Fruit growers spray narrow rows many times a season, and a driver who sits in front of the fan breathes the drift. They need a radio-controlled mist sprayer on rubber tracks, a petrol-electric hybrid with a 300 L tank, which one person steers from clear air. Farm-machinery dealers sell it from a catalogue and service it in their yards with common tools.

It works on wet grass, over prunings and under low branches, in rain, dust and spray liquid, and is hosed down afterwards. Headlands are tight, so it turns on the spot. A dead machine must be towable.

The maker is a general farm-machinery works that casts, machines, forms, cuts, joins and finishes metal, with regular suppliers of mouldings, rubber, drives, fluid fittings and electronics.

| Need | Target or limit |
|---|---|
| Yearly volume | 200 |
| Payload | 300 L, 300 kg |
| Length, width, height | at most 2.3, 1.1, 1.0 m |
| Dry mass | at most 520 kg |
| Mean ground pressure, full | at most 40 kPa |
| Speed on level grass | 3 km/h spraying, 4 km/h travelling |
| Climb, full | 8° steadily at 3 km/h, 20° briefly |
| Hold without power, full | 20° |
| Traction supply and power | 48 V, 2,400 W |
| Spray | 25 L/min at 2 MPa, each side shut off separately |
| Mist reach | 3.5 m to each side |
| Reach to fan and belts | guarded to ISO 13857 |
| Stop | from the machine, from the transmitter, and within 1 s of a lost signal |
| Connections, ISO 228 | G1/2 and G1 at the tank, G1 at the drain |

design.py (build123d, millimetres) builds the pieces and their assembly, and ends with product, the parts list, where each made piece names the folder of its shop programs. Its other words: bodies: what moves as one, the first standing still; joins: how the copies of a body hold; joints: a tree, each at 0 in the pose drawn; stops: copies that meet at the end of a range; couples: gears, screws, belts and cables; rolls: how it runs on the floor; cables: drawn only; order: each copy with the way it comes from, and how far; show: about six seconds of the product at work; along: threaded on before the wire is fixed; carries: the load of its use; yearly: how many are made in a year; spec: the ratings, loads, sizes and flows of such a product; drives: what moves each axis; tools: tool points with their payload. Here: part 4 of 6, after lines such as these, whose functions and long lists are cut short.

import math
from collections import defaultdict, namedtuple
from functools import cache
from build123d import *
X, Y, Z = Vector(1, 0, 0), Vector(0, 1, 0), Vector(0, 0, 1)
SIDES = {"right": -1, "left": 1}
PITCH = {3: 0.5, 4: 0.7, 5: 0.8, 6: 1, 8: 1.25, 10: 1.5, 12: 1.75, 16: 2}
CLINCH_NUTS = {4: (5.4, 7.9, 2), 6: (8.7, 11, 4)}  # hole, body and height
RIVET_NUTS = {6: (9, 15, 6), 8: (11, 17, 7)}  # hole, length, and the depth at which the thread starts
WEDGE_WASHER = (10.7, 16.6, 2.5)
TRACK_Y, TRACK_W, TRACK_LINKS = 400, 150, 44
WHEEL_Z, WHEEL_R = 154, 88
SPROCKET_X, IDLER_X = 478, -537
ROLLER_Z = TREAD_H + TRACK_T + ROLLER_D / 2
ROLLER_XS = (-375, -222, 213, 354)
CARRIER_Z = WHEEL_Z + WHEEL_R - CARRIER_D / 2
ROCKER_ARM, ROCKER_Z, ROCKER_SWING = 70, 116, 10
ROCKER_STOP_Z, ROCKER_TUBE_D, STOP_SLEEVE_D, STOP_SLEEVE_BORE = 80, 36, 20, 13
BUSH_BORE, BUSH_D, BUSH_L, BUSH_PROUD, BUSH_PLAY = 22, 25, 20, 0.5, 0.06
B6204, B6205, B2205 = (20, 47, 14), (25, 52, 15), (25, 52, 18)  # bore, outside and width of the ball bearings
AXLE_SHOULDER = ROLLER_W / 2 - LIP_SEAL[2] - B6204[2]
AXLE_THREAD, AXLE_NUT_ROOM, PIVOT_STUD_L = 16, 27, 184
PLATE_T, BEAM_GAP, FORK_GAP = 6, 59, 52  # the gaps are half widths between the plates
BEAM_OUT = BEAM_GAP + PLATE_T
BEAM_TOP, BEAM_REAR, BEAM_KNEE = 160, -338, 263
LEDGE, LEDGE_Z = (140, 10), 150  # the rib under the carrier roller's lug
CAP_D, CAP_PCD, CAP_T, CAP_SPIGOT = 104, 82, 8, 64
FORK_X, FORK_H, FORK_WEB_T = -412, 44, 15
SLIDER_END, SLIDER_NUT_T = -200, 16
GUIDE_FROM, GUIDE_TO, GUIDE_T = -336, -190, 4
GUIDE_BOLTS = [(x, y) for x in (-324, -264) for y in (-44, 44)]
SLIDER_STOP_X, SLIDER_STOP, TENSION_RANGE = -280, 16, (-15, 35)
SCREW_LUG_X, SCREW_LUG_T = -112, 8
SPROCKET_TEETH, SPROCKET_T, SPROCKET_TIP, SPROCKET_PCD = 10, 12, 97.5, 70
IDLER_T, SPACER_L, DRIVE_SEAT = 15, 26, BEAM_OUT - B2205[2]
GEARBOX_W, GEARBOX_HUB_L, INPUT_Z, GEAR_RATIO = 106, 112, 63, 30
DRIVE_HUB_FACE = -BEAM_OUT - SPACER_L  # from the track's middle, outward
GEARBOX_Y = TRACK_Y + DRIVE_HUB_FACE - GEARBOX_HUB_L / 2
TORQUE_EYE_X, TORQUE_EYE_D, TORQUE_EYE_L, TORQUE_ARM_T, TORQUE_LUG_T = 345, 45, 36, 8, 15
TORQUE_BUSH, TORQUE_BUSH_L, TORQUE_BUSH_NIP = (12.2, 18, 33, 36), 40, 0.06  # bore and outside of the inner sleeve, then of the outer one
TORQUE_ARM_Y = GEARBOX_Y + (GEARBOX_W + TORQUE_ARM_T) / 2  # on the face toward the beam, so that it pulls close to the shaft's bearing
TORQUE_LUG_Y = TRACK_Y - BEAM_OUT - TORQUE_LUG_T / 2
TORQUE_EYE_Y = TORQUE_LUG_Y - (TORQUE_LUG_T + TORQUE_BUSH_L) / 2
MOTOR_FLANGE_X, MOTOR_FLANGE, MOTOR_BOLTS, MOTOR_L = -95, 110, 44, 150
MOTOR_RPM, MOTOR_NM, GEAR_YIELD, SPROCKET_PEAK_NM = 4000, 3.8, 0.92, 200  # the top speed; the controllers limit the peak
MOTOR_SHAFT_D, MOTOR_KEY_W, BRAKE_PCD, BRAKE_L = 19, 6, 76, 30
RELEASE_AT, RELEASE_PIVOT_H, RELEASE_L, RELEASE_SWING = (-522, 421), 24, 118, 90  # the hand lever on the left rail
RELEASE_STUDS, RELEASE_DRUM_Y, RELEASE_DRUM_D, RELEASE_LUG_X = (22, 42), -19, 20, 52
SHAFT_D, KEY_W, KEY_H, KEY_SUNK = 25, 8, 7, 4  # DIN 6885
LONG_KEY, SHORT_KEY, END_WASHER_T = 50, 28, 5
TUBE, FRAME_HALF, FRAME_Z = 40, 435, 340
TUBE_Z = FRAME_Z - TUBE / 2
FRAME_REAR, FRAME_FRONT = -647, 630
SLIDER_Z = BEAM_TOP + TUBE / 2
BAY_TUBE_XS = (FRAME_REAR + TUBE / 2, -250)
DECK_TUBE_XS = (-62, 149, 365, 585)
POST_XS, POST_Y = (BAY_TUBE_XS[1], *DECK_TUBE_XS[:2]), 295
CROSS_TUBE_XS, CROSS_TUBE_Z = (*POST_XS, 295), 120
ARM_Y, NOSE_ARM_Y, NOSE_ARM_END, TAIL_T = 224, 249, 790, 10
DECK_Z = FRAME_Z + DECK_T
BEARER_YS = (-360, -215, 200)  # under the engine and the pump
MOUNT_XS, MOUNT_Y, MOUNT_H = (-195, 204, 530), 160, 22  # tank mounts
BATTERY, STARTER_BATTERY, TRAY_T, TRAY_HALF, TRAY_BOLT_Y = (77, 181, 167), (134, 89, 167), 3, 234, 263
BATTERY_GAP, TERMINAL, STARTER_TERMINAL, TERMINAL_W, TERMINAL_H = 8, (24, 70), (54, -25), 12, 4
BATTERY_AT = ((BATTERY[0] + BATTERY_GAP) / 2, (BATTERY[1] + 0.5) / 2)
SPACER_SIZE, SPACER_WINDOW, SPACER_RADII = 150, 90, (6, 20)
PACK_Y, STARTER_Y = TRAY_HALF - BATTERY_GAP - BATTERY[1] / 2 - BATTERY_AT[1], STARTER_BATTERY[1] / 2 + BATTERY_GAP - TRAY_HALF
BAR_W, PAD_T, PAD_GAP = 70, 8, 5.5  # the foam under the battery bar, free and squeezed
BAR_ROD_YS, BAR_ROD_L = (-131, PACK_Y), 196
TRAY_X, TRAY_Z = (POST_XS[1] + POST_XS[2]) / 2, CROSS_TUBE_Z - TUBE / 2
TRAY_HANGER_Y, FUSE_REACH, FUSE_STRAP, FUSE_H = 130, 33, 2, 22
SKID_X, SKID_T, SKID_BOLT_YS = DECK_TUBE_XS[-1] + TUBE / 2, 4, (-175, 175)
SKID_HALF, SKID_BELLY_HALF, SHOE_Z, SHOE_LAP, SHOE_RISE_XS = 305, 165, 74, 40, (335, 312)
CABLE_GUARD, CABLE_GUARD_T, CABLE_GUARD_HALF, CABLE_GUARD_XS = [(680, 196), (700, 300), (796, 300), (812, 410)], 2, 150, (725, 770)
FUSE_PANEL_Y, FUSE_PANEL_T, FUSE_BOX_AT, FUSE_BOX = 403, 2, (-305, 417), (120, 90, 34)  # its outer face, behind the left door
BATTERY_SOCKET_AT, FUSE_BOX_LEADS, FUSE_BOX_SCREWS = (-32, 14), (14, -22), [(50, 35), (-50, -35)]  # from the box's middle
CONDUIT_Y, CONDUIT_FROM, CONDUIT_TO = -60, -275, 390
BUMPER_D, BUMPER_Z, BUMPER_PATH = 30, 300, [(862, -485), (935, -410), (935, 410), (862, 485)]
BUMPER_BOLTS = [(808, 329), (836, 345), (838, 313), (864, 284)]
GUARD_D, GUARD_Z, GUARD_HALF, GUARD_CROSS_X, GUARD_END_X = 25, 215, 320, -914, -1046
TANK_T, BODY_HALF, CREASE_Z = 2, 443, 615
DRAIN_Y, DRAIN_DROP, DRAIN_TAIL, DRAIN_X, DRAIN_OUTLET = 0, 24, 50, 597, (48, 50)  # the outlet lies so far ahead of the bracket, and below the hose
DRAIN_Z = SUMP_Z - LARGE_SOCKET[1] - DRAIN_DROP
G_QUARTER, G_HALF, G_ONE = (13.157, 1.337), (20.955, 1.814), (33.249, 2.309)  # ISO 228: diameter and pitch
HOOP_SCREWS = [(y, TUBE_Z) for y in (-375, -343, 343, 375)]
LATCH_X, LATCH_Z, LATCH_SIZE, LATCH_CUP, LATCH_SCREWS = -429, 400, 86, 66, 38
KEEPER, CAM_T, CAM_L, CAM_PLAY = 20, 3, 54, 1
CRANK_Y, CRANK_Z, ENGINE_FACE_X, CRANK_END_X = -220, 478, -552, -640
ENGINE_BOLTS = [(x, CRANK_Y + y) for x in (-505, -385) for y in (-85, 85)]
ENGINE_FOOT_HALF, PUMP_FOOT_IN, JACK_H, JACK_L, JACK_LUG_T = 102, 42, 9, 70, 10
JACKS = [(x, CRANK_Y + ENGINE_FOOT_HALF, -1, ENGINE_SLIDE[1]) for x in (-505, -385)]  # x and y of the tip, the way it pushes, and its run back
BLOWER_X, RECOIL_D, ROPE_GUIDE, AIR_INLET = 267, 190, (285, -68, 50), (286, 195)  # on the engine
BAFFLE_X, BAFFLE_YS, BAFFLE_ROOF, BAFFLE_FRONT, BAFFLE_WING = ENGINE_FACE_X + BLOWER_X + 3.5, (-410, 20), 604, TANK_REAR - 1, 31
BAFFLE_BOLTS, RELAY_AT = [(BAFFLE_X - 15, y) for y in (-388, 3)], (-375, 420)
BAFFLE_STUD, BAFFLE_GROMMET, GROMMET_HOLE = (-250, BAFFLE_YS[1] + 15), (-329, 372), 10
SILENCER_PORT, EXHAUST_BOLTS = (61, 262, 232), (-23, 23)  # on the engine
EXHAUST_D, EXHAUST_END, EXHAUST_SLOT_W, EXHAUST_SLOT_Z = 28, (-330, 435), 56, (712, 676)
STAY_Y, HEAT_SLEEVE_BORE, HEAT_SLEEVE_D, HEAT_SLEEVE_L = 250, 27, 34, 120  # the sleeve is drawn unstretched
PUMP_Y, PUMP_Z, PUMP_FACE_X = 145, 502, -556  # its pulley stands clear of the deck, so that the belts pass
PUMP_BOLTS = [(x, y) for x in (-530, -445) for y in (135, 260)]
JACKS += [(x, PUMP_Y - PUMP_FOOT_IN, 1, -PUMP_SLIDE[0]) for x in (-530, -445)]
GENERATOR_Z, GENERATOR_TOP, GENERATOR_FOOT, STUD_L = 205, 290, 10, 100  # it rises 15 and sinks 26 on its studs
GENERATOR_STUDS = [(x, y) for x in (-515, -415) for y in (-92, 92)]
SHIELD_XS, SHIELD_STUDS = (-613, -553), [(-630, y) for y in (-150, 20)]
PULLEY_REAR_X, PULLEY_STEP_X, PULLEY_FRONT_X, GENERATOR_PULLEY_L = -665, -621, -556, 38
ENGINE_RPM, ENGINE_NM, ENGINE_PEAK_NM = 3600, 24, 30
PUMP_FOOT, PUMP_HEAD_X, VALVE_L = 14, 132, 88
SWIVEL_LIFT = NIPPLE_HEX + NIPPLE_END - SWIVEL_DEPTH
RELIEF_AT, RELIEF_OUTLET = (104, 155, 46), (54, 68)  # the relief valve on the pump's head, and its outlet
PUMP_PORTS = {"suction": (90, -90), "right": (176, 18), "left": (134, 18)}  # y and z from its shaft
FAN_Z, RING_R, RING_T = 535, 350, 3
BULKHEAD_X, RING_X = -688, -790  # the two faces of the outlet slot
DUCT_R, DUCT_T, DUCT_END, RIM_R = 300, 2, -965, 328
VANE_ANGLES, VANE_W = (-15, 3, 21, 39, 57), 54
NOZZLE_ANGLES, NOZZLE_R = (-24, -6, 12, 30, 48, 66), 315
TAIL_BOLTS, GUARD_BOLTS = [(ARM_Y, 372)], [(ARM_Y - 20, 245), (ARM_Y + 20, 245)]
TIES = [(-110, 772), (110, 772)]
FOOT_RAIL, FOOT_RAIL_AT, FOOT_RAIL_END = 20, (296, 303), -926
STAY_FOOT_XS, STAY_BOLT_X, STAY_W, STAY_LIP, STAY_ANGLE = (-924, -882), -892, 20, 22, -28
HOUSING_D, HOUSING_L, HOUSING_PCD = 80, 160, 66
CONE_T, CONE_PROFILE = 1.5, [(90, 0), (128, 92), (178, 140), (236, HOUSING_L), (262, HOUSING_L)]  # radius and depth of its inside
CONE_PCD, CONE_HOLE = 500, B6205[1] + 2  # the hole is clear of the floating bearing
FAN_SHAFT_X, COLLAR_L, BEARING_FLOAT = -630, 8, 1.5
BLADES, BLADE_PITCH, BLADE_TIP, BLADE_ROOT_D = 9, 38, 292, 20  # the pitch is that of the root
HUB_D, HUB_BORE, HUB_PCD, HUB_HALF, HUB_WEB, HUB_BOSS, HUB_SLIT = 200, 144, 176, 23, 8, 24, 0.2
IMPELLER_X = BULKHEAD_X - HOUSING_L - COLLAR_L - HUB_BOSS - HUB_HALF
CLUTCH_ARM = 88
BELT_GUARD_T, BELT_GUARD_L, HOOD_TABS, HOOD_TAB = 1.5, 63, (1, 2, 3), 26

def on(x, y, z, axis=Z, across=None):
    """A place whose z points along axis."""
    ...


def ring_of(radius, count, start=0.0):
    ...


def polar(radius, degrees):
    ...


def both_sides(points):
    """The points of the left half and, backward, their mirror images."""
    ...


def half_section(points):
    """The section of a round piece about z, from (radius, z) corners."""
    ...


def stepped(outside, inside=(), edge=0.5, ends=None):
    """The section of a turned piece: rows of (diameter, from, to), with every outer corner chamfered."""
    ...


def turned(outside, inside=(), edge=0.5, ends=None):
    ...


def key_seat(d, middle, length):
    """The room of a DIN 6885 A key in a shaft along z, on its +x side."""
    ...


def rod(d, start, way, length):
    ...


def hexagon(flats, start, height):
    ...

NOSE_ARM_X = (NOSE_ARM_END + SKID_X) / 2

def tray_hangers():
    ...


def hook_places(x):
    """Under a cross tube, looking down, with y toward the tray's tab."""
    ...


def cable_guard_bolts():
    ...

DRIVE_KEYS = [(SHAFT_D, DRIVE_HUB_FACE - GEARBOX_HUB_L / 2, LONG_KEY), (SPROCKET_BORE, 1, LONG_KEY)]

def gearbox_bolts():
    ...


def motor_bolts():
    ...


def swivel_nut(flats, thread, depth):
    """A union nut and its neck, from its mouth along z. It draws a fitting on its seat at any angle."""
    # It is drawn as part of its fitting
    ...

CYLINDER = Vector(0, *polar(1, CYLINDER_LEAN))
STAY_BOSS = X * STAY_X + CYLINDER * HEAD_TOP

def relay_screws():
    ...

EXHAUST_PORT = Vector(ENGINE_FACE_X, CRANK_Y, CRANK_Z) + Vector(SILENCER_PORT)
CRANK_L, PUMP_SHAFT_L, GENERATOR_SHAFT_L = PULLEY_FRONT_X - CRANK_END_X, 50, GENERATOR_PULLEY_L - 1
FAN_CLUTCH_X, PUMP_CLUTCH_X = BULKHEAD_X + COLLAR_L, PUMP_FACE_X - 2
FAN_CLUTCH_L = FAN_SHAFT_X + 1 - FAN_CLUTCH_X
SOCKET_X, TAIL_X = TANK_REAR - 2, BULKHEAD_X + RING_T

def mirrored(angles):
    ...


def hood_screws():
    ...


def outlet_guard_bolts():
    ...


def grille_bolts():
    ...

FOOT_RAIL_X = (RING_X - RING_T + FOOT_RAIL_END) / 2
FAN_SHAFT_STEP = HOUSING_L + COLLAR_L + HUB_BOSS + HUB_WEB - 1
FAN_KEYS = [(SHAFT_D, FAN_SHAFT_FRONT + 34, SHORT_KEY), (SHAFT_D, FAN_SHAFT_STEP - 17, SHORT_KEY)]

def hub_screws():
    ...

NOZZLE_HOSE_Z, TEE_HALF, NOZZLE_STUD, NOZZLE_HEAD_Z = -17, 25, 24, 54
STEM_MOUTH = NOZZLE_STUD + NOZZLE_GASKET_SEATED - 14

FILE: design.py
def make_nozzle_stem():
    """Its swivel nut draws it on a gasket at the end of the tee's stud, with its port turned to +x, out of the slot."""
    head = NOZZLE_HEAD_Z
    with BuildPart() as part:
        add([Pos(0, 0, STEM_MOUTH) * swivel_nut(19, G_QUARTER, 14), turned([(28, head - 22, head - 19), (12, head - 19, head + 19), (20, head + 19, head + 24)])])
        add([rod(6, (0, 0, STEM_MOUTH), Z, head + 3 - STEM_MOUTH), rod(4, (0, 0, head), X, 8)], mode=Mode.SUBTRACT)
    return part.part


def make_nozzle_head():
    """Two tips; a half turn changes the tip, a quarter turn shuts it."""
    with BuildPart() as part:
        revolve(stepped([(22, -19, -13), (30, -13, 13), (22, 13, 19)], edge=1.5), Axis.Z)
        for way in (X, -X):
            with Locations(on(0, 0, 0, way)):
                add([rod(14, (0, 0, 0), Z, 36), hexagon(20, 22, 11)])
        add([rod(12, (0, 0, -19), Z, 38), rod(4, (-33, 0, 0), X, 66), rod(1.2, (-36, 0, 0), X, 72)], mode=Mode.SUBTRACT)
    return part.part


# ---------------------------------------------------------------- Standard parts

HEX = {6: (10, 4, 5.2, 7), 8: (13, 5.3, 6.8, 9.2), 10: (16, 6.4, 8.4, 11.4), 12: (18, 7.5, 10.8, 14.4), 16: (24, 10, 14.8, 19.6)}  # flats, head, nut, lock nut
WASHERS = {5: (5.3, 10, 1), 6: (6.4, 12, 1.6), 8: (8.4, 16, 1.6), 10: (10.5, 20, 2), 12: (13, 24, 2.5), 16: (17, 30, 3)}
ROUND_HEADS = {"ISO4762": {4: (7, 4), 5: (8.5, 5), 6: (10, 6), 8: (13, 8)}, "ISO7380": {4: (7.6, 2.2), 5: (9.5, 2.75), 6: (10.5, 3.3)}, "ISO7045": {3: (5.6, 2.4), 4: (8, 3.1), 5: (9.5, 3.7)}}


def make_screw(standard, d, length):
    with BuildPart() as part:
        add(rod(d, (0, 0, 0), -Z, length))
        if standard == "ISO4017":
            add(hexagon(HEX[d][0], 0, HEX[d][1]))
        else:
            head, height = ROUND_HEADS[standard][d]
            crown = 0.88 if standard == "ISO4762" else 0.45
            revolve(half_section([(0, 0), (head / 2, 0), (head / 2, height * (crown - 0.1)), (head * crown / 2, height), (0, height)]), Axis.Z)
    return part.part


def make_lock_nut(d):
    flats, _, height, total = HEX[d]
    with BuildPart() as part:
        add([hexagon(flats, 0, height), Solid.make_cone(0.47 * flats, 0.4 * flats, total - height, Plane.XY.offset(height))])
        Hole(d / 2)
    return part.part


def make_nut(d, height=None):
    with BuildPart() as part:
        add(hexagon(HEX[d][0], 0, height or HEX[d][2]))
        Hole(d / 2)
    return part.part


def make_thin_nut():
    return make_nut(16, 8)


def make_ring(bore, outside, height, edge=0.0):
    return turned([(outside, 0, height)], [(bore, 0, height)], edge)


def make_inner_ring(bore, outside, width):
    return make_ring(bore, bore + 0.32 * (outside - bore), width, 0.6)


def make_outer_ring(bore, outside, width):
    """With its two seals, which lie below its faces."""
    lip, shoulder = bore + 0.32 * (outside - bore) + 0.6, outside - 0.3 * (outside - bore)
    return turned([(outside, 0, width)], [(shoulder, 0, 0.8), (lip, 0.8, width - 0.8), (shoulder, width - 0.8, width)], edge=0.6)


def make_key(length):
    """On a 25 mm shaft along z."""
    return key_seat(SHAFT_D, 0, length)


def make_clinch_nut(d):
    hole, body, height = CLINCH_NUTS[d]
    return turned([(hole, -0.9, 0), (body, 0, height)], [(d, -0.9, height)], edge=0)


def make_weld_nut():
    with BuildPart() as part:
        add(hexagon(17, 0, 8))
        Hole(10 / 2)
    return part.part


def make_rivet_nut(d):
    # Drawn before it is set: the bulge behind the wall is left out
    hole, length, plain = RIVET_NUTS[d]
    return turned([(hole, -length, 0)], [(d, -length, -plain), (d + 0.4, -plain, 0)], edge=0)


def make_tube_plug():
    return turned([(BUMPER_D - 3.9, -12, 0), (BUMPER_D, 0, 4)], edge=1)


# ---------------------------------------------------------------- How it goes together
# Every screw that has no lock nut or wedge-lock washer goes in with thread locker.

PLACES, BODIES = defaultdict(list), defaultdict(list, frame=[])
JOINS, JOINTS, STOPS, COUPLES, DRIVES = [], [], [], [], []


def copy_of(piece, place, body="frame"):
    PLACES[piece].append(place)
    BODIES[body].append(f"{piece}-{len(PLACES[piece])}")
    return BODIES[body][-1]


def step(steps, copies, way, travel=120):
    """way: a direction, a list of straight moves from the place outward, a word for what is laid in place, or None."""
    how = {} if way is None else {"in_place": way} if isinstance(way, str) else {"path": [list(v) for v in way]} if isinstance(way, list) else {"from": list(way), "travel": travel}
    steps.append({"put": copies, **how})


def put(steps, piece, place, way=None, body="frame", travel=120, **joins):
    """Fits one copy, and joins it to the copies named: weld=[...], press=[...]."""
    name = copy_of(piece, place, body)
    step(steps, [name], way, travel)
    JOINS.extend([name, other, kind] for kind, others in joins.items() for other in others)
    return name


def axis_of(place):
    return place.z_axis.direction


def fasten(steps, piece, places, body="frame", travel=40):
    """Screws, nuts or washers that come along their own axes, all from one side."""
    names, way, travel = [copy_of(piece, place, body) for place in places], axis_of(places[0]), max(travel, int(piece.partition("x")[2] or 0) + 10)
    step(steps, names, way, travel)
    return names


def hang_clip(steps, piece, hose_copy, barb, *further):
    """Hung on a barb, and tightened once the hose is on."""
    put(steps, piece, up(barb, 4), [axis_of(barb) * 30, *further], clamp=[hose_copy])


def clinch(steps, piece, sheet, places):
    """Self-clinching nuts, pressed in from the side on which they stand."""
    JOINS.extend([nut, sheet, "press"] for nut in fasten(steps, piece, places, travel=10))


def rivet(steps, d, tube, places):
    # Rivet nuts are upset behind the tube's wall once the frame is coated
    JOINS.extend([nut, tube, "crimp"] for nut in fasten(steps, f"Rivet nut M{d}", places, travel=25))


def shoot(steps, host, places):
    """Weld studs, each along the axis of its place."""
    JOINS.extend([name, host, "weld"] for name in fasten(steps, "Weld stud M6", places, travel=20))


def nut_down(steps, places):
    """A washer and a lock nut on each weld stud."""
    fasten(steps, "Washer M6", places)
    fasten(steps, "Lock nut M6", [up(place, WASHERS[6][2]) for place in places])


def pair(steps, way, *parts, travel=120):
    """The fixed and moving parts of a bought unit, as (piece, place, body)."""
    names = [copy_of(*part) for part in parts]
    step(steps, names, way, travel)
    return names


def group(steps, name, own, way, travel=200):
    steps.append({"group": name, "steps": own})
    step(steps, ["@" + name], way, travel)


def hinge(name, on_body, at, axis, **more):
    JOINTS.append({"name": name, "type": "hinge", "on": on_body, "moves": name, "at": list(at), "axis": list(axis), **more})


def up(place, z):
    return place * Pos(0, 0, z)


def flipped(place):
    return place * Rot(180, 0, 0)


def upright(y, thickness, x=0, z=0):
    """A plate drawn in x and z, whose middle plane lies at y."""
    return on(x, y + thickness / 2, z, -Y)


def crosswise(x, y=0, z=0):
    """A plate drawn in y and z, from x forward."""
    return on(x, y, z, X, Y)


def lock_axle(steps, middle, gap, body):
    for end in (middle, flipped(middle)):
        fasten(steps, "Washer M16", [up(end, gap + PLATE_T)], body)
        fasten(steps, "Lock nut M16", [up(end, gap + PLATE_T + WASHERS[16][2])], body)


def wheel_on_axle(steps, name, wheel, middle, axle_piece, collar_piece, carrier):
    """Two 6204 bearings pressed into a wheel until their inner rings, which slide on the axle, meet its shoulders; outside each, a lip seal on a collar."""
    for end in (middle, flipped(middle)):
        seat = up(end, AXLE_SHOULDER)
        if end is not middle:
            put(steps, axle_piece, middle, axis_of(end), carrier, 160)
        outer, _ = pair(steps, axis_of(end), ("Outer ring 6204", seat, name), ("Inner ring 6204", seat, carrier), travel=80)
        JOINS.append([outer, wheel, "press"])
    for end in (middle, flipped(middle)):
        put(steps, "Lip seal", up(end, AXLE_SHOULDER + B6204[2]), axis_of(end), name, 60, press=[wheel])
        put(steps, collar_piece, up(end, AXLE_SHOULDER + B6204[2]), axis_of(end), carrier, 60)
    hinge(name, carrier, middle.position, Y)


def fit_roller(steps, name, piece, middle, axle_piece, collar_piece, carrier, way):
    own = []
    roller = put(own, piece, middle, body=name)
    wheel_on_axle(own, name, roller, middle, axle_piece, collar_piece, carrier)
    group(steps, name, own, way, 120)
    return name, roller


def release_place():
    return on(*RELEASE_AT, FRAME_Z)


def fuse_place():
    """On the outer face of the fuse panel, looking inboard."""
    return on(FUSE_BOX_AT[0], FUSE_PANEL_Y, FUSE_BOX_AT[1], -Y)


def battery_socket_place():
    return fuse_place() * Pos(*BATTERY_SOCKET_AT, 0)


def weld_frame(steps):
    """MIG welded in a jig, and powder coated as one."""
    rail_at = lambda side: on((FRAME_REAR + FRAME_FRONT) / 2, side * (FRAME_HALF - TUBE / 2), TUBE_Z, X)
    rails, tubes, arms = {-1: put(steps, "Side rail", rail_at(-1))}, {}, {}
    for x in (*BAY_TUBE_XS, *DECK_TUBE_XS):
        piece = "Bay tube" if x in BAY_TUBE_XS else "Front tube" if x == DECK_TUBE_XS[-1] else "Deck tube"
        tubes[x] = put(steps, piece, on(x, 0, TUBE_Z, -Y if x == BAY_TUBE_XS[0] else Y, Z), Z, weld=[rails[-1]])
    rails[1] = put(steps, "Side rail", rail_at(1), Y, weld=tubes.values())
    deck = put(steps, "Deck plate", on(0, 0, FRAME_Z), Z, weld=[tubes[x] for x in BAY_TUBE_XS])
    for y in BEARER_YS:
        put(steps, "Bearer", on(sum(BAY_TUBE_XS) / 2, y, TUBE_Z, X), -Z, weld=[deck, *[tubes[x] for x in BAY_TUBE_XS]])
    for x, y in GENERATOR_STUDS:
        put(steps, "Weld stud", on(x, y, FRAME_Z), -Z, weld=[deck])
    for x, y, way, run in JACKS:
        put(steps, "Jack lug", upright(y - way * (run + 6 + JACK_LUG_T / 2), JACK_LUG_T, x, DECK_Z + JACK_H), Z, weld=[deck])
    put(steps, "Generator front", crosswise(SHIELD_XS[1]), -Z, weld=[deck])
    shoot(steps, tubes[BAY_TUBE_XS[0]], [on(x, y, FRAME_Z - TUBE, -Z) for x, y in SHIELD_STUDS])
    shoot(steps, rails[1], [release_place() * Pos(x, 0, 0) for x in RELEASE_STUDS])
    shoot(steps, deck, [on(*BAFFLE_STUD, DECK_Z)])
    put(steps, "Fuse panel", fuse_place(), Z, weld=[deck])
    put(steps, "Drain bracket", crosswise(DRAIN_X - SKID_T, DRAIN_Y, DRAIN_Z), -Z, weld=[tubes[DECK_TUBE_XS[-1]]])
    conduit = put(steps, "Conduit", on(CONDUIT_FROM, CONDUIT_Y, FRAME_Z - TUBE - 10, X), -Z, weld=[tubes[x] for x in (BAY_TUBE_XS[1], DECK_TUBE_XS[2])])
    for side in SIDES.values():
        for x in MOUNT_XS:
            tube = min(tubes, key=lambda at: abs(at - x))
            put(steps, "Mount lug", on(x, side * MOUNT_Y, MOUNT_Z - PLATE_T, Z, X * (x - tube)), Z, weld=[tubes[tube]])
        arms[side] = put(steps, "Nose arm", on(NOSE_ARM_X, side * NOSE_ARM_Y, TUBE_Z, X, -Y), X, weld=[tubes[DECK_TUBE_XS[-1]]])
        put(steps, "Bumper bracket", upright(side * (NOSE_ARM_Y + (TUBE + PLATE_T) / 2), PLATE_T), Y * side, weld=[arms[side]])
        arm = put(steps, "Tail arm", on((FRAME_REAR + TAIL_X + TAIL_T) / 2, side * ARM_Y, TUBE_Z, X), -X, weld=[tubes[BAY_TUBE_XS[0]]])
        put(steps, "Tail plate", crosswise(TAIL_X, side * ARM_Y, TUBE_Z), -X, weld=[arm])
        put(steps, "Latch keeper", on(LATCH_X, side * (BODY_HALF - KEEPER / 2), FRAME_Z + KEEPER / 2, X), Z, weld=[rails[side]])
    posts = {x: [put(steps, "Post", on(x, side * POST_Y, (TUBE_Z + CROSS_TUBE_Z) / 2), -Z, weld=[tubes[x]]) for side in SIDES.values()] for x in POST_XS}
    cross = [put(steps, "Tray tube" if k else "Cross tube", on(x, 0, CROSS_TUBE_Z, Y), -Z, weld=posts[x]) for k, x in enumerate(POST_XS)]
    for x, tube in zip(POST_XS[1:], cross[1:]):
        shoot(steps, tube, hook_places(x))
    inner_plates = []
    for side in SIDES.values():
        plate_y = BEAM_GAP + PLATE_T / 2
        inner = put(steps, "Beam plate", upright(side * (TRACK_Y - plate_y), PLATE_T), Y * side, weld=cross)
        top = put(steps, "Beam top", on(0, side * TRACK_Y, BEAM_TOP), Y * side, travel=160, weld=[inner])
        put(steps, "Screw lug", crosswise(SCREW_LUG_X, side * TRACK_Y, SLIDER_Z), Y * side, weld=[top])
        outer = put(steps, "Beam plate", upright(side * (TRACK_Y + plate_y), PLATE_T), Y * side, weld=[top])
        put(steps, "Beam ledge", on(0, side * (TRACK_Y + BEAM_OUT), LEDGE_Z, Z, X * side), Y * side, weld=[outer])
        inner_plates.append(inner)
    cross.append(put(steps, "Tray tube", on(CROSS_TUBE_XS[-1], 0, CROSS_TUBE_Z, Y), -Z, weld=inner_plates))
    for side, inner in zip(SIDES.values(), inner_plates):
        put(steps, "Torque lug", upright(side * TORQUE_LUG_Y, TORQUE_LUG_T, TORQUE_EYE_X, CROSS_TUBE_Z), X, weld=[cross[-1], inner])
    for x, way in zip(BAY_TUBE_XS, (-X, X)):
        rivet(steps, 6, tubes[x], [on(x + way.X * TUBE / 2, y, z, way) for y, z in HOOP_SCREWS])
    for x, tube in zip(CROSS_TUBE_XS[1:], cross[1:]):
        rivet(steps, 8, tube, [on(x, side * TRAY_HANGER_Y, TRAY_Z, -Z) for side in SIDES.values()])
    rivet(steps, 8, tubes[DECK_TUBE_XS[-1]], [on(SKID_X, y, TUBE_Z, X) for y in SKID_BOLT_YS])
    for side, arm in arms.items():
        rivet(steps, 6, arm, [on(x, side * NOSE_ARM_Y, FRAME_Z - TUBE, -Z) for x in CABLE_GUARD_XS])
    for x, way in ((CONDUIT_FROM, -X), (CONDUIT_TO, X)):
        put(steps, "Conduit bush", on(x, CONDUIT_Y, FRAME_Z - TUBE - 10, way), [way * 20, -Z * 250], press=[conduit])
    for x in DECK_TUBE_XS[::2]:
        put(steps, "Tank pad", on(x, 0, FRAME_Z), Z, glue=[tubes[x]])


def terminal_top(row, y):
    """A battery terminal in the rear (-1) or front (1) row; y counts -2, -1, 1, 2 from the right of the pack, and 0 is the starter's battery."""
    across_pack = TRAY_X + row * (BATTERY_AT[0] + TERMINAL[0]), PACK_Y + math.copysign(BATTERY_AT[1] + (2 * abs(y) - 3) * TERMINAL[1], y)
    at = across_pack if y else (TRAY_X + row * STARTER_TERMINAL[0], STARTER_Y + STARTER_TERMINAL[1])
    return Vector(*at, TRAY_Z + BATTERY[2] + TERMINAL_H)


LEADS = {(-1, -2): X, (-1, -1): Y, (-1, 1): -Y, (-1, 2): -Y, (1, -2): -X, (1, -1): Y, (1, 1): -Y, (1, 2): -Y, (-1, 0): Y, (1, 0): Y}  # the way that each terminal's lead leaves
FUSED_POLES = [(1, 2), (-1, 0)]  # both plus poles


def fit_batteries(steps):
    own, blocks, top = [], {}, TRAY_Z + BATTERY[2] + PAD_GAP
    tray, middle = put(own, "Battery tray", on(TRAY_X, 0, TRAY_Z)), TRAY_Z + SPACER_SIZE / 2
    for side in SIDES.values():
        put(own, "Battery spacer", on(TRAY_X, side * TRAY_HALF, middle, -Y * side), -Y * side, travel=20, glue=[tray])
    for y in (PACK_Y - BATTERY_AT[1], PACK_Y + BATTERY_AT[1]):
        put(own, "Battery spacer", crosswise(TRAY_X - BATTERY_GAP / 2, y, middle), Z, travel=200, glue=[tray])
        for way in (-1, 1):
            blocks[way, y > PACK_Y] = put(own, "Battery", on(TRAY_X + way * BATTERY_AT[0], y, TRAY_Z, Z, X * way), X * way)
    starter = put(own, "Starter battery", on(TRAY_X, STARTER_Y, TRAY_Z), X, travel=200)
    pad = put(own, "Battery pad", on(TRAY_X, 0, top - (PAD_T + PAD_GAP) / 2), Z)  # drawn free
    put(own, "Battery bar", on(TRAY_X, 0, top), Z, glue=[pad])
    fasten(own, "Bolt M8x20", [on(TRAY_X, y, top + TRAY_T) for y in (-TRAY_BOLT_Y, TRAY_BOLT_Y)])
    fasten(own, "Lock nut M8", [on(TRAY_X, y, top - TRAY_T, -Z) for y in (-TRAY_BOLT_Y, TRAY_BOLT_Y)])
    fasten(own, "Battery rod", [on(TRAY_X, y, (TRAY_Z + top + BAR_ROD_L) / 2) for y in BAR_ROD_YS], travel=BAR_ROD_L + 10)
    fasten(own, "Lock nut M6", [on(TRAY_X, y, TRAY_Z - TRAY_T, -Z) for y in BAR_ROD_YS])
    fasten(own, "Lock nut M6", [on(TRAY_X, y, top + TRAY_T) for y in BAR_ROD_YS])
    for at in FUSED_POLES:
        put(own, "Terminal fuse", on(*terminal_top(*at), Z, LEADS[at]), Z)
    fasten(own, "Pan screw M5x10", [on(*terminal_top(*at) + Z * FUSE_STRAP * (at in FUSED_POLES)) for at in LEADS])
    for (row, y), way in LEADS.items():
        put(own, "Terminal boot", on(*terminal_top(row, y), Z, way), Z, travel=30, press=[blocks[row, y > 0] if y else starter])
    group(steps, "batteries", own, -Z, 300)
    fasten(steps, "Bolt M8x20", [on(TRAY_X + u, y, TRAY_Z - TRAY_T, -Z) for u, y in tray_hangers()])
    hooks = [place for x in POST_XS[1:] for place in hook_places(x)]
    for place in hooks:
        put(steps, "Tray hook", place, -Z, travel=40)
    nut_down(steps, [up(place, TRAY_T) for place in hooks])
    socket_place = battery_socket_place()
    put(steps, "Battery socket", socket_place, -Y, travel=30)
    put(steps, "Socket nut", flipped(socket_place), Y, travel=30)
    put(steps, "Fuse box", fuse_place(), Y, travel=40)
    fasten(steps, "Pan screw M4x10", [fuse_place() * Pos(u, v, FUSE_PANEL_T) for u, v in FUSE_BOX_SCREWS])

def fit_brake_release(steps):
    """Behind the left door, where the operator stands beside the track. Its cables free both brakes, and its switch opens the stop loop."""
    base, name = release_place(), "brake release"
    foot, lever = pair(steps, Z, ("Release base", base, "frame"), ("Release lever", up(base, RELEASE_PIVOT_H), name), travel=40)
    nut_down(steps, [base * Pos(x, 0, 3) for x in RELEASE_STUDS])
    hinge(name, "frame", up(base, RELEASE_PIVOT_H).position, Y, range=[0, RELEASE_SWING], holds_by=[foot, lever])
    STOPS.extend({"joint": name, "at": end, "between": [lever, foot]} for end in (0, RELEASE_SWING))


def fit_rocker(steps, word, at):
    name, own, pivot = f"{word} rocker", [], at(0, ROCKER_Z)
    tube = put(own, "Rocker tube", pivot, body=name)
    ends = (pivot, pivot * Rot(0, 180, 0))
    plates = [put(own, "Rocker plate", upright(pivot.position.Y + axis_of(end).Y * (FORK_GAP + PLATE_T / 2), PLATE_T, 0, ROCKER_Z), axis_of(end), name, weld=[tube]) for end in ends]
    for end in ends:
        put(own, "Bush", up(end, FORK_GAP + PLATE_T + BUSH_PROUD - BUSH_L), axis_of(end), name, press=[tube])
    rollers, stop = [], at(0, ROCKER_STOP_Z)
    put(own, "Pivot sleeve", pivot, axis_of(pivot), travel=140)
    sleeve = put(own, "Stop sleeve", stop, axis_of(stop), travel=140)
    for k, x in enumerate((-ROCKER_ARM, ROCKER_ARM), 1):
        rollers.append(fit_roller(own, f"{name} roller {k}", "Roller", at(x, ROLLER_Z), "Short axle", "Short collar", name, -Z))
        lock_axle(own, at(x, ROLLER_Z), FORK_GAP, name)
    group(steps, name, own, -Z)
    put(steps, "Pivot stud", up(pivot, PIVOT_STUD_L / 2), axis_of(pivot), travel=200)
    lock_axle(steps, pivot, BEAM_GAP, "frame")
    fasten(steps, "Washer M12", [up(stop, BEAM_OUT)])
    fasten(steps, "Bolt M12x150", [up(stop, BEAM_OUT + WASHERS[12][2])])
    fasten(steps, "Lock nut M12", [up(flipped(stop), BEAM_OUT)])
    hinge(name, "frame", pivot.position, Y, range=[-ROCKER_SWING, ROCKER_SWING], holds_by="load")
    STOPS.extend({"joint": name, "at": end, "between": [plates[0], sleeve]} for end in (-ROCKER_SWING, ROCKER_SWING))
    return rollers


def fit_idler(steps, word, at):
    """The idler's fork slides on the beam; a screw, whose jammed nuts bear on the lug, pushes it back. Drawn up on the lug, the nuts lock it."""
    fork, screw, name, y = f"{word} fork", f"{word} tension screw", f"{word} idler", at(0, 0).position.Y
    bolt = fasten(steps, "Bolt M16x130", [on(SCREW_LUG_X + SCREW_LUG_T + 0.2, y, SLIDER_Z, X)], screw)[0]
    for k in range(2):
        fasten(steps, "Thin nut M16", [on(SCREW_LUG_X - 8 * k, y, SLIDER_Z, -X)], screw, 120)
    own, wheel, middle = [], [], at(IDLER_X, WHEEL_Z)
    slider = put(own, "Slider", on((FORK_X + SLIDER_END) / 2, y, SLIDER_Z, X), body=fork)
    nut = put(own, "Slider nut", crosswise(SLIDER_END, y, SLIDER_Z), X, fork, weld=[slider])
    web = put(own, "Fork web", crosswise(FORK_X - FORK_WEB_T, y, SLIDER_Z), -X, fork, weld=[slider])
    for side in SIDES.values():
        put(own, "Fork arm", upright(y + side * (FORK_GAP + PLATE_T / 2), PLATE_T, IDLER_X, WHEEL_Z), -X, fork, weld=[web])
    stop = put(own, "Slider stop", on(SLIDER_STOP_X, y, SLIDER_Z + TUBE / 2), Z, fork, weld=[slider])
    hub = put(wheel, "Idler hub", middle, body=name)
    disc = put(wheel, "Idler disc", middle, Y, name, weld=[hub])
    wheel_on_axle(wheel, name, hub, middle, "Short axle", "Short collar", fork)
    group(own, name, wheel, -X)
    lock_axle(own, middle, FORK_GAP, fork)
    group(steps, fork, own, -X, 500)
    guide = put(steps, "Slider guide", on(0, y, BEAM_TOP), [Z * 55, axis_of(middle) * 200])
    fasten(steps, "Bolt M8x25", [on(u, y + v, BEAM_TOP - PLATE_T, -Z) for u, v in GUIDE_BOLTS])
    fasten(steps, "Lock nut M8", [on(u, y + v, BEAM_TOP + GUIDE_T) for u, v in GUIDE_BOLTS])
    # The last 10 mm of take-up are for a track that has stretched; the track as drawn is new
    hinge(screw, "frame", (SCREW_LUG_X, y, SLIDER_Z), -X, range=[360 * end / PITCH[16] for end in TENSION_RANGE])
    JOINTS.insert(-2, {"name": fork, "type": "slide", "on": "frame", "moves": fork, "at": [FORK_X, y, SLIDER_Z], "axis": list(X), "range": list(TENSION_RANGE)})
    COUPLES.append({"follows": fork, "drive": screw, "ratio": PITCH[16] / 360, "between": [nut, bolt]})
    STOPS.extend({"joint": fork, "at": end, "between": [stop, guide]} for end in TENSION_RANGE)
    return name, disc


def lock_shaft_end(steps, end, body):
    fasten(steps, "Shaft washer", [end], body)
    fasten(steps, "Lock nut M16", [up(end, END_WASHER_T)], body)


def close_shaft_end(steps, end, body):
    """The key carries the torque; the screw only holds the hub on."""
    fasten(steps, "End washer", [end], body)
    fasten(steps, "Wedge-lock washer", [up(end, END_WASHER_T)], body)
    fasten(steps, "Bolt M10x25", [up(end, END_WASHER_T + WEDGE_WASHER[2])], body)


def fit_key(steps, shaft, seat, body):
    d, middle, length = seat
    put(steps, f"Key 8x7x{length}", shaft * Pos((d - SHAFT_D) / 2, 0, middle), shaft.x_axis.direction, body, 30)


def fit_bearing_cap(steps, end):
    put(steps, "Bearing cap", up(end, BEAM_OUT), axis_of(end), travel=170)
    fasten(steps, "Bolt M8x16", [end * Pos(u, v, BEAM_OUT + CAP_T) for u, v in ring_of(CAP_PCD / 2, 6)])


def fit_gear_motor(steps, word, side, output, rotor):
    """Built aside, slid on the drive shaft, and tied to the frame by its torque arm. Gives the motor, and the gearbox's input and output."""
    own, out, box = [], Y * side, on(SPROCKET_X, side * GEARBOX_Y, WHEEL_Z)
    flange = on(SPROCKET_X + MOTOR_FLANGE_X, side * GEARBOX_Y, WHEEL_Z + INPUT_Z, X, -out)
    _, slow, fast = pair(own, None, ("Gearbox", box, "frame"), ("Gearbox output", on(*box.position, out), output), ("Gearbox input", flange, rotor))
    motor = pair(own, -X, ("Track motor", flange, "frame"), ("Motor rotor", flange, rotor))
    fasten(own, "Cap screw M8x20", [flipped(flange * Pos(u, v, -10)) for u, v in motor_bolts()])
    tail = flipped(up(flange, -MOTOR_L))
    pair(own, -X, ("Motor brake", tail, "frame"), ("Brake disc", tail, rotor))
    fasten(own, "Cap screw M5x40", [tail * Pos(u, v, BRAKE_L) for u, v in ring_of(BRAKE_PCD / 2, 3)])
    lever, eye = [], on(TORQUE_EYE_X, side * TORQUE_EYE_Y, CROSS_TUBE_Z, -out)
    arm = put(lever, "Torque arm", upright(side * TORQUE_ARM_Y, TORQUE_ARM_T, SPROCKET_X, WHEEL_Z))
    boss = put(lever, "Torque eye", eye, -X, weld=[arm])
    JOINS.append([pair(lever, -out, *[(piece, eye, "frame") for piece in ("Outer sleeve", "Torque bush", "Inner sleeve")], travel=50)[0], boss, "press"])
    group(own, f"{word} torque arm", lever, out, 120)
    fasten(own, "Bolt M8x20", [on(SPROCKET_X + u, side * (TORQUE_ARM_Y + TORQUE_ARM_T / 2), WHEEL_Z + v, out) for u, v in gearbox_bolts()])
    group(steps, f"{word} gear motor", own, [-out * 125, X * 800])
    fasten(steps, "Washer M12", [up(eye, TORQUE_BUSH_L / 2)])
    fasten(steps, "Bolt M12x55", [up(eye, TORQUE_BUSH_L / 2 + WASHERS[12][2])])
    hinge(rotor, "frame", flange.position, X)
    return motor, [fast, slow]


def fit_track_drive(steps, word, side, at):
    name, rotor, own, middle, out = f"{word} sprocket", f"{word} motor", [], at(SPROCKET_X, WHEEL_Z), Y * side
    inward = flipped(middle)
    bearing = lambda end: (("Outer ring 2205", up(end, DRIVE_SEAT), "frame"), ("Inner ring 2205", up(end, DRIVE_SEAT), name))
    put(own, "Sprocket hub", middle, body=name)
    sprocket = put(own, "Sprocket", middle, out, name)
    fasten(own, "Bolt M8x20", [middle * Pos(u, v, SPROCKET_T / 2) for u, v in ring_of(SPROCKET_PCD / 2, 4, 45)], name)
    group(steps, name, own, X, 250)
    own = []
    shaft = put(own, "Drive shaft", middle, body=name)
    fit_key(own, middle, DRIVE_KEYS[1], name)
    JOINS.append([pair(own, out, *bearing(middle))[1], shaft, "press"])
    group(steps, f"{word} drive shaft", own, out, 320)
    fit_bearing_cap(steps, middle)
    lock_shaft_end(steps, up(middle, BEAM_OUT), name)
    JOINS.append([pair(steps, -out, *bearing(inward), travel=170)[1], shaft, "press"])
    fit_bearing_cap(steps, inward)
    put(steps, "Drive spacer", up(inward, BEAM_OUT), -out, name, 150)
    fit_key(steps, middle, DRIVE_KEYS[0], name)
    hinge(name, "frame", middle.position, Y)
    motor, gears = fit_gear_motor(steps, word, side, name, rotor)
    close_shaft_end(steps, up(inward, GEARBOX_HUB_L - DRIVE_HUB_FACE), name)
    COUPLES.append({"follows": rotor, "drive": name, "ratio": GEAR_RATIO, "between": gears, "unit": True})
    DRIVES.append({"joint": name, "by": motor, "rated": round(MOTOR_NM * GEAR_RATIO * GEAR_YIELD), "peak": SPROCKET_PEAK_NM, "speed": 6 * MOTOR_RPM / GEAR_RATIO, "brake": True})
    return name, sprocket


def fit_track_unit(steps, word, side):
    at = lambda x, z: on(x, side * TRACK_Y, z, Y * side)
    wheels = [fit_idler(steps, word, at)]
    for k, x in enumerate(ROLLER_XS, 1):
        wheels.append(fit_roller(steps, f"{word} roller {k}", "Roller", at(x, ROLLER_Z), "Long axle", "Long collar", "frame", -Z))
        lock_axle(steps, at(x, ROLLER_Z), BEAM_GAP, "frame")
    wheels += fit_rocker(steps, word, at)
    top = at(0, CARRIER_Z)
    wheels.append(fit_roller(steps, f"{word} carrier", "Carrier roller", top, "Carrier axle", "Long collar", "frame", [X * 80, Y * side * 200]))
    for end in (top, flipped(top)):
        fasten(steps, "Bolt M12x25", [up(end, BEAM_OUT)])
    drive, sprocket = fit_track_drive(steps, word, side, at)
    # The track is endless: it is slipped over sprocket and idler with the fork slid forward, not wound
    track = put(steps, "Track", on(0, side * TRACK_Y, 0, -Y), "wound")
    COUPLES.extend({"follows": joint, "drive": drive, "between": [wheel, sprocket], "belt": track} for joint, wheel in wheels)


def fit_guards(steps):
    own = []
    skid = put(own, "Skid plate", Location())
    for side in SIDES.values():
        put(own, "Skid shoe", on(0, side * (SKID_HALF + SKID_BELLY_HALF) / 2, 0), -Z, weld=[skid])
    group(steps, "skid plate", own, [-Z * 68, X * 700])
    fasten(steps, "Bolt M8x20", [on(SKID_X + SKID_T, y, TUBE_Z, X) for y in SKID_BOLT_YS])
    fasten(steps, "Bolt M8x20", [on(CROSS_TUBE_XS[-1], side * TRAY_HANGER_Y, TRAY_Z - SKID_T, -Z) for side in SIDES.values()])
    put(steps, "Cable guard", Location(), -Z, travel=200)
    fasten(steps, "Bolt M6x16", [on(x, y, FRAME_Z - TUBE - CABLE_GUARD_T, -Z) for x, y in cable_guard_bolts()])
    own, origin, cheek_y = [], on(BUMPER_PATH[1][0], 0, BUMPER_Z), NOSE_ARM_Y + TUBE / 2 + PLATE_T
    tube = put(own, "Bumper tube", origin)
    for side in SIDES.values():
        put(own, "Bumper cheek", upright(side * (cheek_y + PLATE_T / 2), PLATE_T), -X, weld=[tube])
    for end, bend in (BUMPER_PATH[:2], BUMPER_PATH[:1:-1]):
        way = Vector(*end) - Vector(*bend)
        put(own, "Tube plug", on(*end, BUMPER_Z, way, Z), way.normalized(), travel=30, press=[tube])
    group(steps, "bumper", own, X)
    for side in SIDES.values():
        fasten(steps, "Bolt M10x25", [on(x, side * (cheek_y + PLATE_T), z, Y * side) for x, z in BUMPER_BOLTS])
        fasten(steps, "Lock nut M10", [on(x, side * (cheek_y - PLATE_T), z, -Y * side) for x, z in BUMPER_BOLTS])


def bolt_down(steps, holes):
    """From below, between the track and the generator."""
    for x, y in holes:
        way = [-Z * 70, Y * (math.copysign(200, y) - y), -Z * 260]
        put(steps, "Washer M10", on(x, y, FRAME_Z, -Z), way)
        put(steps, "Bolt M10x20", on(x, y, FRAME_Z - WASHERS[10][2], -Z), way)


def fit_air_baffle(steps):
    own, back = [], BAFFLE_X - BELT_GUARD_T
    baffle = put(own, "Air baffle", Location())
    clinch(own, "Clinch nut M4", baffle, [on(back, y, z, -X) for y, z in relay_screws()])
    put(own, "Grommet", crosswise(BAFFLE_X, *BAFFLE_GROMMET), X, travel=20, press=[baffle])
    put(own, "Engine relays", crosswise(BAFFLE_X, *RELAY_AT), X)
    fasten(own, "Pan screw M4x10", [on(BAFFLE_X + 3, y, z, X) for y, z in relay_screws()])
    group(steps, "air baffle", own, [X * 90, Z * 400])
    for x, y in BAFFLE_BOLTS:
        put(steps, "Bolt M6x10", on(x, y, DECK_Z + BELT_GUARD_T), [Z * 30, -X * 30, Y * math.copysign(130, y), Z * 500])
    nut_down(steps, [on(*BAFFLE_STUD, DECK_Z + BELT_GUARD_T)])
    put(steps, "Rope handle", on(ENGINE_FACE_X, CRANK_Y, CRANK_Z) * Pos(ROPE_GUIDE), -Y, travel=160, press=["Engine-1"])


def fit_tail_pipe(steps):
    own, port, engine = [], on(*EXHAUST_PORT, Y, Z), on(ENGINE_FACE_X, CRANK_Y, CRANK_Z)
    flange = put(own, "Pipe flange", port)
    pipe = put(own, "Tail pipe", on(*EXHAUST_PORT), Y, weld=[flange])
    put(own, "Pipe stay", engine, Y, travel=200, weld=[pipe])
    put(own, "Heat sleeve", on(EXHAUST_END[0], STAY_Y + 6, EXHAUST_PORT.Z, Y), Y, travel=200, press=[pipe])
    group(steps, "tail pipe", own, [Y * 15, Z * 400])
    fasten(steps, "Bolt M6x16", [port * Pos(u, 0, PLATE_T) for u in EXHAUST_BOLTS])
    fasten(steps, "Bolt M8x16", [engine * on(*STAY_BOSS + CYLINDER * TANK_T, CYLINDER)])


def fit_power(steps):
    """Engine, pump and generator, each with its pulley. Gives the pulleys."""
    # Jack screws push engine and pump along their slots, and nuts lower the generator, to tension the belts; these settings are no joints
    for x, y, way, run in JACKS:
        tip = on(x, y, DECK_Z + JACK_H, -Y * way)
        fasten(steps, "Nut M8", [up(tip, run + 6 + JACK_LUG_T)], travel=20)
        fasten(steps, f"Bolt M8x{JACK_L}", [up(tip, JACK_L)])

    own, shaft, crankcase = [], on(PULLEY_FRONT_X, CRANK_Y, CRANK_Z, -X), on(ENGINE_FACE_X, CRANK_Y, CRANK_Z)
    engine = pair(own, None, ("Engine", crankcase, "frame"), ("Crankshaft", shaft, "crank"))
    fit_key(own, shaft, (SHAFT_D, CRANK_L / 2, LONG_KEY), "crank")
    pulleys = {"crank": put(own, "Engine pulley", shaft, -X, "crank")}
    close_shaft_end(own, up(shaft, CRANK_L + 1), "crank")
    group(steps, "engine", own, [Z * 2, X * 90, Z * 600])
    bolt_down(steps, ENGINE_BOLTS)
    hinge("crank", "frame", shaft.position, -X)
    DRIVES.append({"joint": "crank", "by": engine, "rated": ENGINE_NM, "peak": ENGINE_PEAK_NM, "speed": 6 * ENGINE_RPM})

    own, shaft, case = [], on(PUMP_CLUTCH_X, PUMP_Y, PUMP_Z, -X), on(PUMP_FACE_X, PUMP_Y, PUMP_Z)
    pair(own, None, ("Pump", case, "frame"), ("Pump shaft", shaft, "pump"))
    fit_key(own, shaft, (SHAFT_D, PUMP_SHAFT_L / 2, SHORT_KEY), "pump")
    pulleys["pump"] = pair(own, -X, ("Pump clutch coil", on(*shaft.position, -X, -Y), "frame"), ("Pump clutch", shaft, "pump"))[1]
    close_shaft_end(own, up(shaft, PUMP_SHAFT_L + 1), "pump")
    fasten(own, "Bolt M6x14", [case * on(6, -CLUTCH_ARM, 0, X)])
    ports = [("Section valve", case * on(PUMP_HEAD_X, *PUMP_PORTS[word], X)) for word in SIDES] + [("Relief valve", case * Pos(RELIEF_AT))]
    for _, port in ports:
        fasten(own, "Nipple", [port])
    for valve, port in ports:
        put(own, valve, up(port, SWIVEL_LIFT), axis_of(port), travel=40)
    group(steps, "pump", own, [Z * 10, X * 30 + Y * 45, Z * 600])
    bolt_down(steps, PUMP_BOLTS)
    hinge("pump", "frame", shaft.position, -X)

    own, shaft = [], on(PULLEY_FRONT_X, 0, GENERATOR_Z, -X)
    pair(own, None, ("Generator", on(*shaft.position), "frame"), ("Generator rotor", shaft, "generator"))
    fit_key(own, shaft, (SHAFT_D, GENERATOR_SHAFT_L / 2, SHORT_KEY), "generator")
    pulleys["generator"] = put(own, "Generator pulley", shaft, -X, "generator")
    close_shaft_end(own, up(shaft, GENERATOR_PULLEY_L), "generator")
    fasten(steps, "Nut M12", [on(x, y, GENERATOR_TOP + HEX[12][2], -Z) for x, y in GENERATOR_STUDS], travel=80)
    group(steps, "generator", own, -Z, 300)
    fasten(steps, "Nut M12", [on(x, y, GENERATOR_TOP - GENERATOR_FOOT, -Z) for x, y in GENERATOR_STUDS], travel=60)
    hinge("generator", "frame", shaft.position, -X)
    return pulleys


def weld_fan_casing(steps):
    plate, width = crosswise(BULKHEAD_X, 0, FAN_Z), BULKHEAD_X - RING_X
    bulkhead = put(steps, "Bulkhead", plate)
    clinch(steps, "Clinch nut M6", bulkhead, [on(BULKHEAD_X, y, z, -X) for y, z in hood_screws()])
    put(steps, "Belt pan", on(TAIL_X, 0, 0), X, weld=[bulkhead])
    for y, z in TIES:
        put(steps, "Tie boss", crosswise(TAIL_X, y, z), X, weld=[bulkhead])
    for y, z in both_sides(TAIL_BOLTS):
        put(steps, "Weld nut", on(BULKHEAD_X, y, z, -X), -X, weld=[bulkhead])
    spacers = [put(steps, "Slot floor", on(RING_X, 0, FAN_Z), -X, weld=[bulkhead])]
    for angle in mirrored(VANE_ANGLES):
        spacers.append(put(steps, "Vane", plate * Rot(0, 0, angle) * Pos(RING_R - 2 - VANE_W / 2, 0, -width / 2) * Rot(90, 0, 0), -X, weld=[bulkhead]))
    own, face = [], crosswise(RING_X - RING_T, 0, FAN_Z)
    ring = put(own, "Outlet ring", face)
    clinch(own, "Clinch nut M6", ring, [face * Pos(u, v, RING_T) for u, v in outlet_guard_bolts()])
    group(steps, "outlet ring", own, -X)
    JOINS.extend([ring, spacer, "weld"] for spacer in spacers)
    duct = put(steps, "Duct", crosswise(DUCT_END, 0, FAN_Z), -X, weld=[ring])
    for side in SIDES.values():
        rail = put(steps, "Foot rail", on(FOOT_RAIL_X, side * FOOT_RAIL_AT[0], FOOT_RAIL_AT[1], X), -Z, weld=[ring])
        put(steps, "Rail gusset", upright(side * (FOOT_RAIL_AT[0] - RING_T), RING_T), -Z, weld=[rail, ring])
        bolt = on(STAY_BOLT_X, side * FOOT_RAIL_AT[0], FOOT_RAIL_AT[1] + FOOT_RAIL / 2)
        shoe = put(steps, "Stay foot", bolt, Y * side)
        fasten(steps, "Bolt M6x35", [up(bolt, RING_T)])
        fasten(steps, "Lock nut M6", [flipped(up(bolt, -FOOT_RAIL))])
        put(steps, "Duct stay", on(FOOT_RAIL_END + 14, 0, 0, Z, X * side), Y * side, weld=[shoe, duct])
    own, face = [], crosswise(DUCT_END - RING_T, 0, FAN_Z)
    rim = put(own, "Duct rim", face)
    clinch(own, "Clinch nut M6", rim, [face * Pos(u, v, RING_T) for u, v in grille_bolts()])
    group(steps, "rim", own, -X)
    JOINS.append([rim, duct, "weld"])


def fit_impeller(steps, shaft):
    """The blades are matched by weight, and the whole is balanced to G 6.3 by drilling the hub's rim."""
    own, middle = [], on(IMPELLER_X, 0, FAN_Z, -X)
    put(own, "Fan hub", middle, body="fan")
    for k in range(BLADES):
        put(own, "Fan blade", middle * Rot(0, 0, 360 * k / BLADES) * Rot(BLADE_PITCH, 0, 0), -X, "fan")
    put(own, "Hub cover", flipped(middle), -X, "fan")
    fasten(own, "Cap screw M6x35", [middle * Pos(u, v, HUB_HALF - HUB_WEB + 4) for u, v in hub_screws()], "fan")
    put(steps, "Fan collar", up(shaft, HOUSING_L), -X, "fan")
    fit_key(steps, shaft, FAN_KEYS[1], "fan")
    group(steps, "impeller", own, -X)
    lock_shaft_end(steps, up(shaft, FAN_SHAFT_STEP + 1), "fan")


def nozzle_place(angle):
    y, z = polar(NOZZLE_R, angle)
    return on(TAIL_X, y, FAN_Z + z, -X, (0, y, z))


def fit_nozzle_row(steps, name, angles):
    """Five tees and an elbow are crimped on their hoses in the press, and go into the bulkhead as one."""
    own, along = [], lambda angle: Vector(0, *polar(1, angle + 90))
    for before, angle in zip([None, *angles], angles):
        fitting = {NOZZLE_ANGLES[0]: "Feed tee", NOZZLE_ANGLES[-1]: "Nozzle elbow"}.get(min(angle, 180 - angle), "Nozzle tee")
        place = nozzle_place(angle) * Rot(0, 0, 180 * ((angle < 90) == (fitting == "Feed tee")))
        if before is None:
            tee = put(own, fitting, place)
        else:
            link = put(own, "Link hose", crosswise(TAIL_X - NOZZLE_HOSE_Z, 0, FAN_Z) * Rot(0, 0, before), along(before), travel=20, crimp=[tee])
            tee = put(own, fitting, place, along(angle), travel=20, crimp=[link])
    group(steps, name, own, X, 40)


def fit_nozzles(steps):
    """Two rows of six. A nut holds each tee in the bulkhead, and a gasket seals it to its nozzle."""
    angles, count = mirrored(NOZZLE_ANGLES), len(NOZZLE_ANGLES)
    fit_nozzle_row(steps, "left row", angles[:count])
    fit_nozzle_row(steps, "right row", angles[count:])
    for k, angle in enumerate(angles, 1):
        place, name = nozzle_place(angle), f"nozzle {k}"
        fasten(steps, "Nozzle nut", [up(place, RING_T)], travel=30)
        fasten(steps, "Nozzle gasket", [up(place, NOZZLE_STUD)], travel=10)
        grip = pair(steps, [-X * 18, place.x_axis.direction * 100], ("Nozzle stem", place, "frame"), ("Nozzle head", up(place, NOZZLE_HEAD_Z), name))
        hinge(name, "frame", place.position, X, holds_by=grip)


def fit_fan_unit(steps):
    """Built aside and bolted to the tail of the frame. Gives the fan's pulley."""
    own, spindle, shaft = [], [], on(BULKHEAD_X, 0, FAN_Z, -X)
    weld_fan_casing(own)
    tip = crosswise(BULKHEAD_X - HOUSING_L, 0, FAN_Z)
    housing = put(spindle, "Bearing housing", tip)
    for z, way in ((0, X), (HOUSING_L - B6205[2], -X)):
        if z:
            axle_copy = put(spindle, "Fan shaft", shaft, -X, "fan", 300)
            JOINS.append([inner, axle_copy, "press"])
        outer, inner = pair(spindle, way, ("Outer ring 6205", up(shaft, z), "frame"), ("Inner ring 6205", up(shaft, z), "fan"))
    JOINS.append([inner, axle_copy, "press"])
    group(own, "fan spindle", spindle, -X, 400)
    fasten(own, "Button screw M6x16", [tip * Pos(u, v, HOUSING_L + RING_T) for u, v in ring_of(HOUSING_PCD / 2, 4, 45)])
    clutch = on(FAN_CLUTCH_X, 0, FAN_Z, X)
    put(own, "Fan collar", up(shaft, -COLLAR_L), X, "fan")
    fit_key(own, shaft, FAN_KEYS[0], "fan")
    pulley = pair(own, X, ("Fan clutch coil", clutch, "frame"), ("Fan clutch", clutch, "fan"))[1]
    close_shaft_end(own, up(clutch, FAN_CLUTCH_L), "fan")
    fasten(own, "Bolt M6x14", [shaft * Pos(CLUTCH_ARM, 0, 0)])
    put(own, "Cone", tip, -X, travel=320)
    fasten(own, "Button screw M6x16", [flipped(tip * Pos(u, v, -CONE_T)) for u, v in ring_of(HOUSING_PCD / 2, 4, 45)])
    fasten(own, "Button screw M6x16", [flipped(tip * Pos(u, v, HOUSING_L - CONE_T)) for u, v in ring_of(CONE_PCD / 2, 4, 45)])
    fasten(own, "Lock nut M6", [tip * Pos(u, v, HOUSING_L + RING_T) for u, v in ring_of(CONE_PCD / 2, 4, 45)])
    fit_nozzles(own)
    face = crosswise(RING_X - 2 * RING_T, 0, FAN_Z)
    put(own, "Outlet guard", face, -X, travel=220)
    fasten(own, "Bolt M6x12", [flipped(face * Pos(u, v, 0)) for u, v in outlet_guard_bolts()])
    fit_impeller(own, shaft)
    face = crosswise(DUCT_END - 2 * RING_T, 0, FAN_Z)
    put(own, "Grille", face, -X)
    fasten(own, "Bolt M6x10", [flipped(face * Pos(u, v, 0)) for u, v in grille_bolts()])
    group(steps, "fan unit", own, -X)
    front = TAIL_X + TAIL_T
    fasten(steps, "Bolt M10x25", [on(front, y, z, X) for y, z in both_sides(TAIL_BOLTS)])
    own, start = [], BULKHEAD_X - TAIL_T
    tube = put(own, "Guard hoop", on(start, 0, GUARD_Z))
    put(own, "Guard bar", on(GUARD_CROSS_X, 0, GUARD_Z, Y), X, travel=300, weld=[tube])
    put(own, "Guard arch", on(GUARD_END_X, 0, GUARD_Z), Z, weld=[tube])
    for place in (crosswise(start), on(BULKHEAD_X, 0, 0, -X, -Y)):
        put(own, "Guard tab", place, X, weld=[tube])
    group(steps, "rear guard", own, -Z, 300)
    fasten(steps, "Bolt M10x25", [on(front, y, z, X) for y, z in both_sides(GUARD_BOLTS)])
    hinge("fan", "frame", shaft.position, -X)
    return pulley
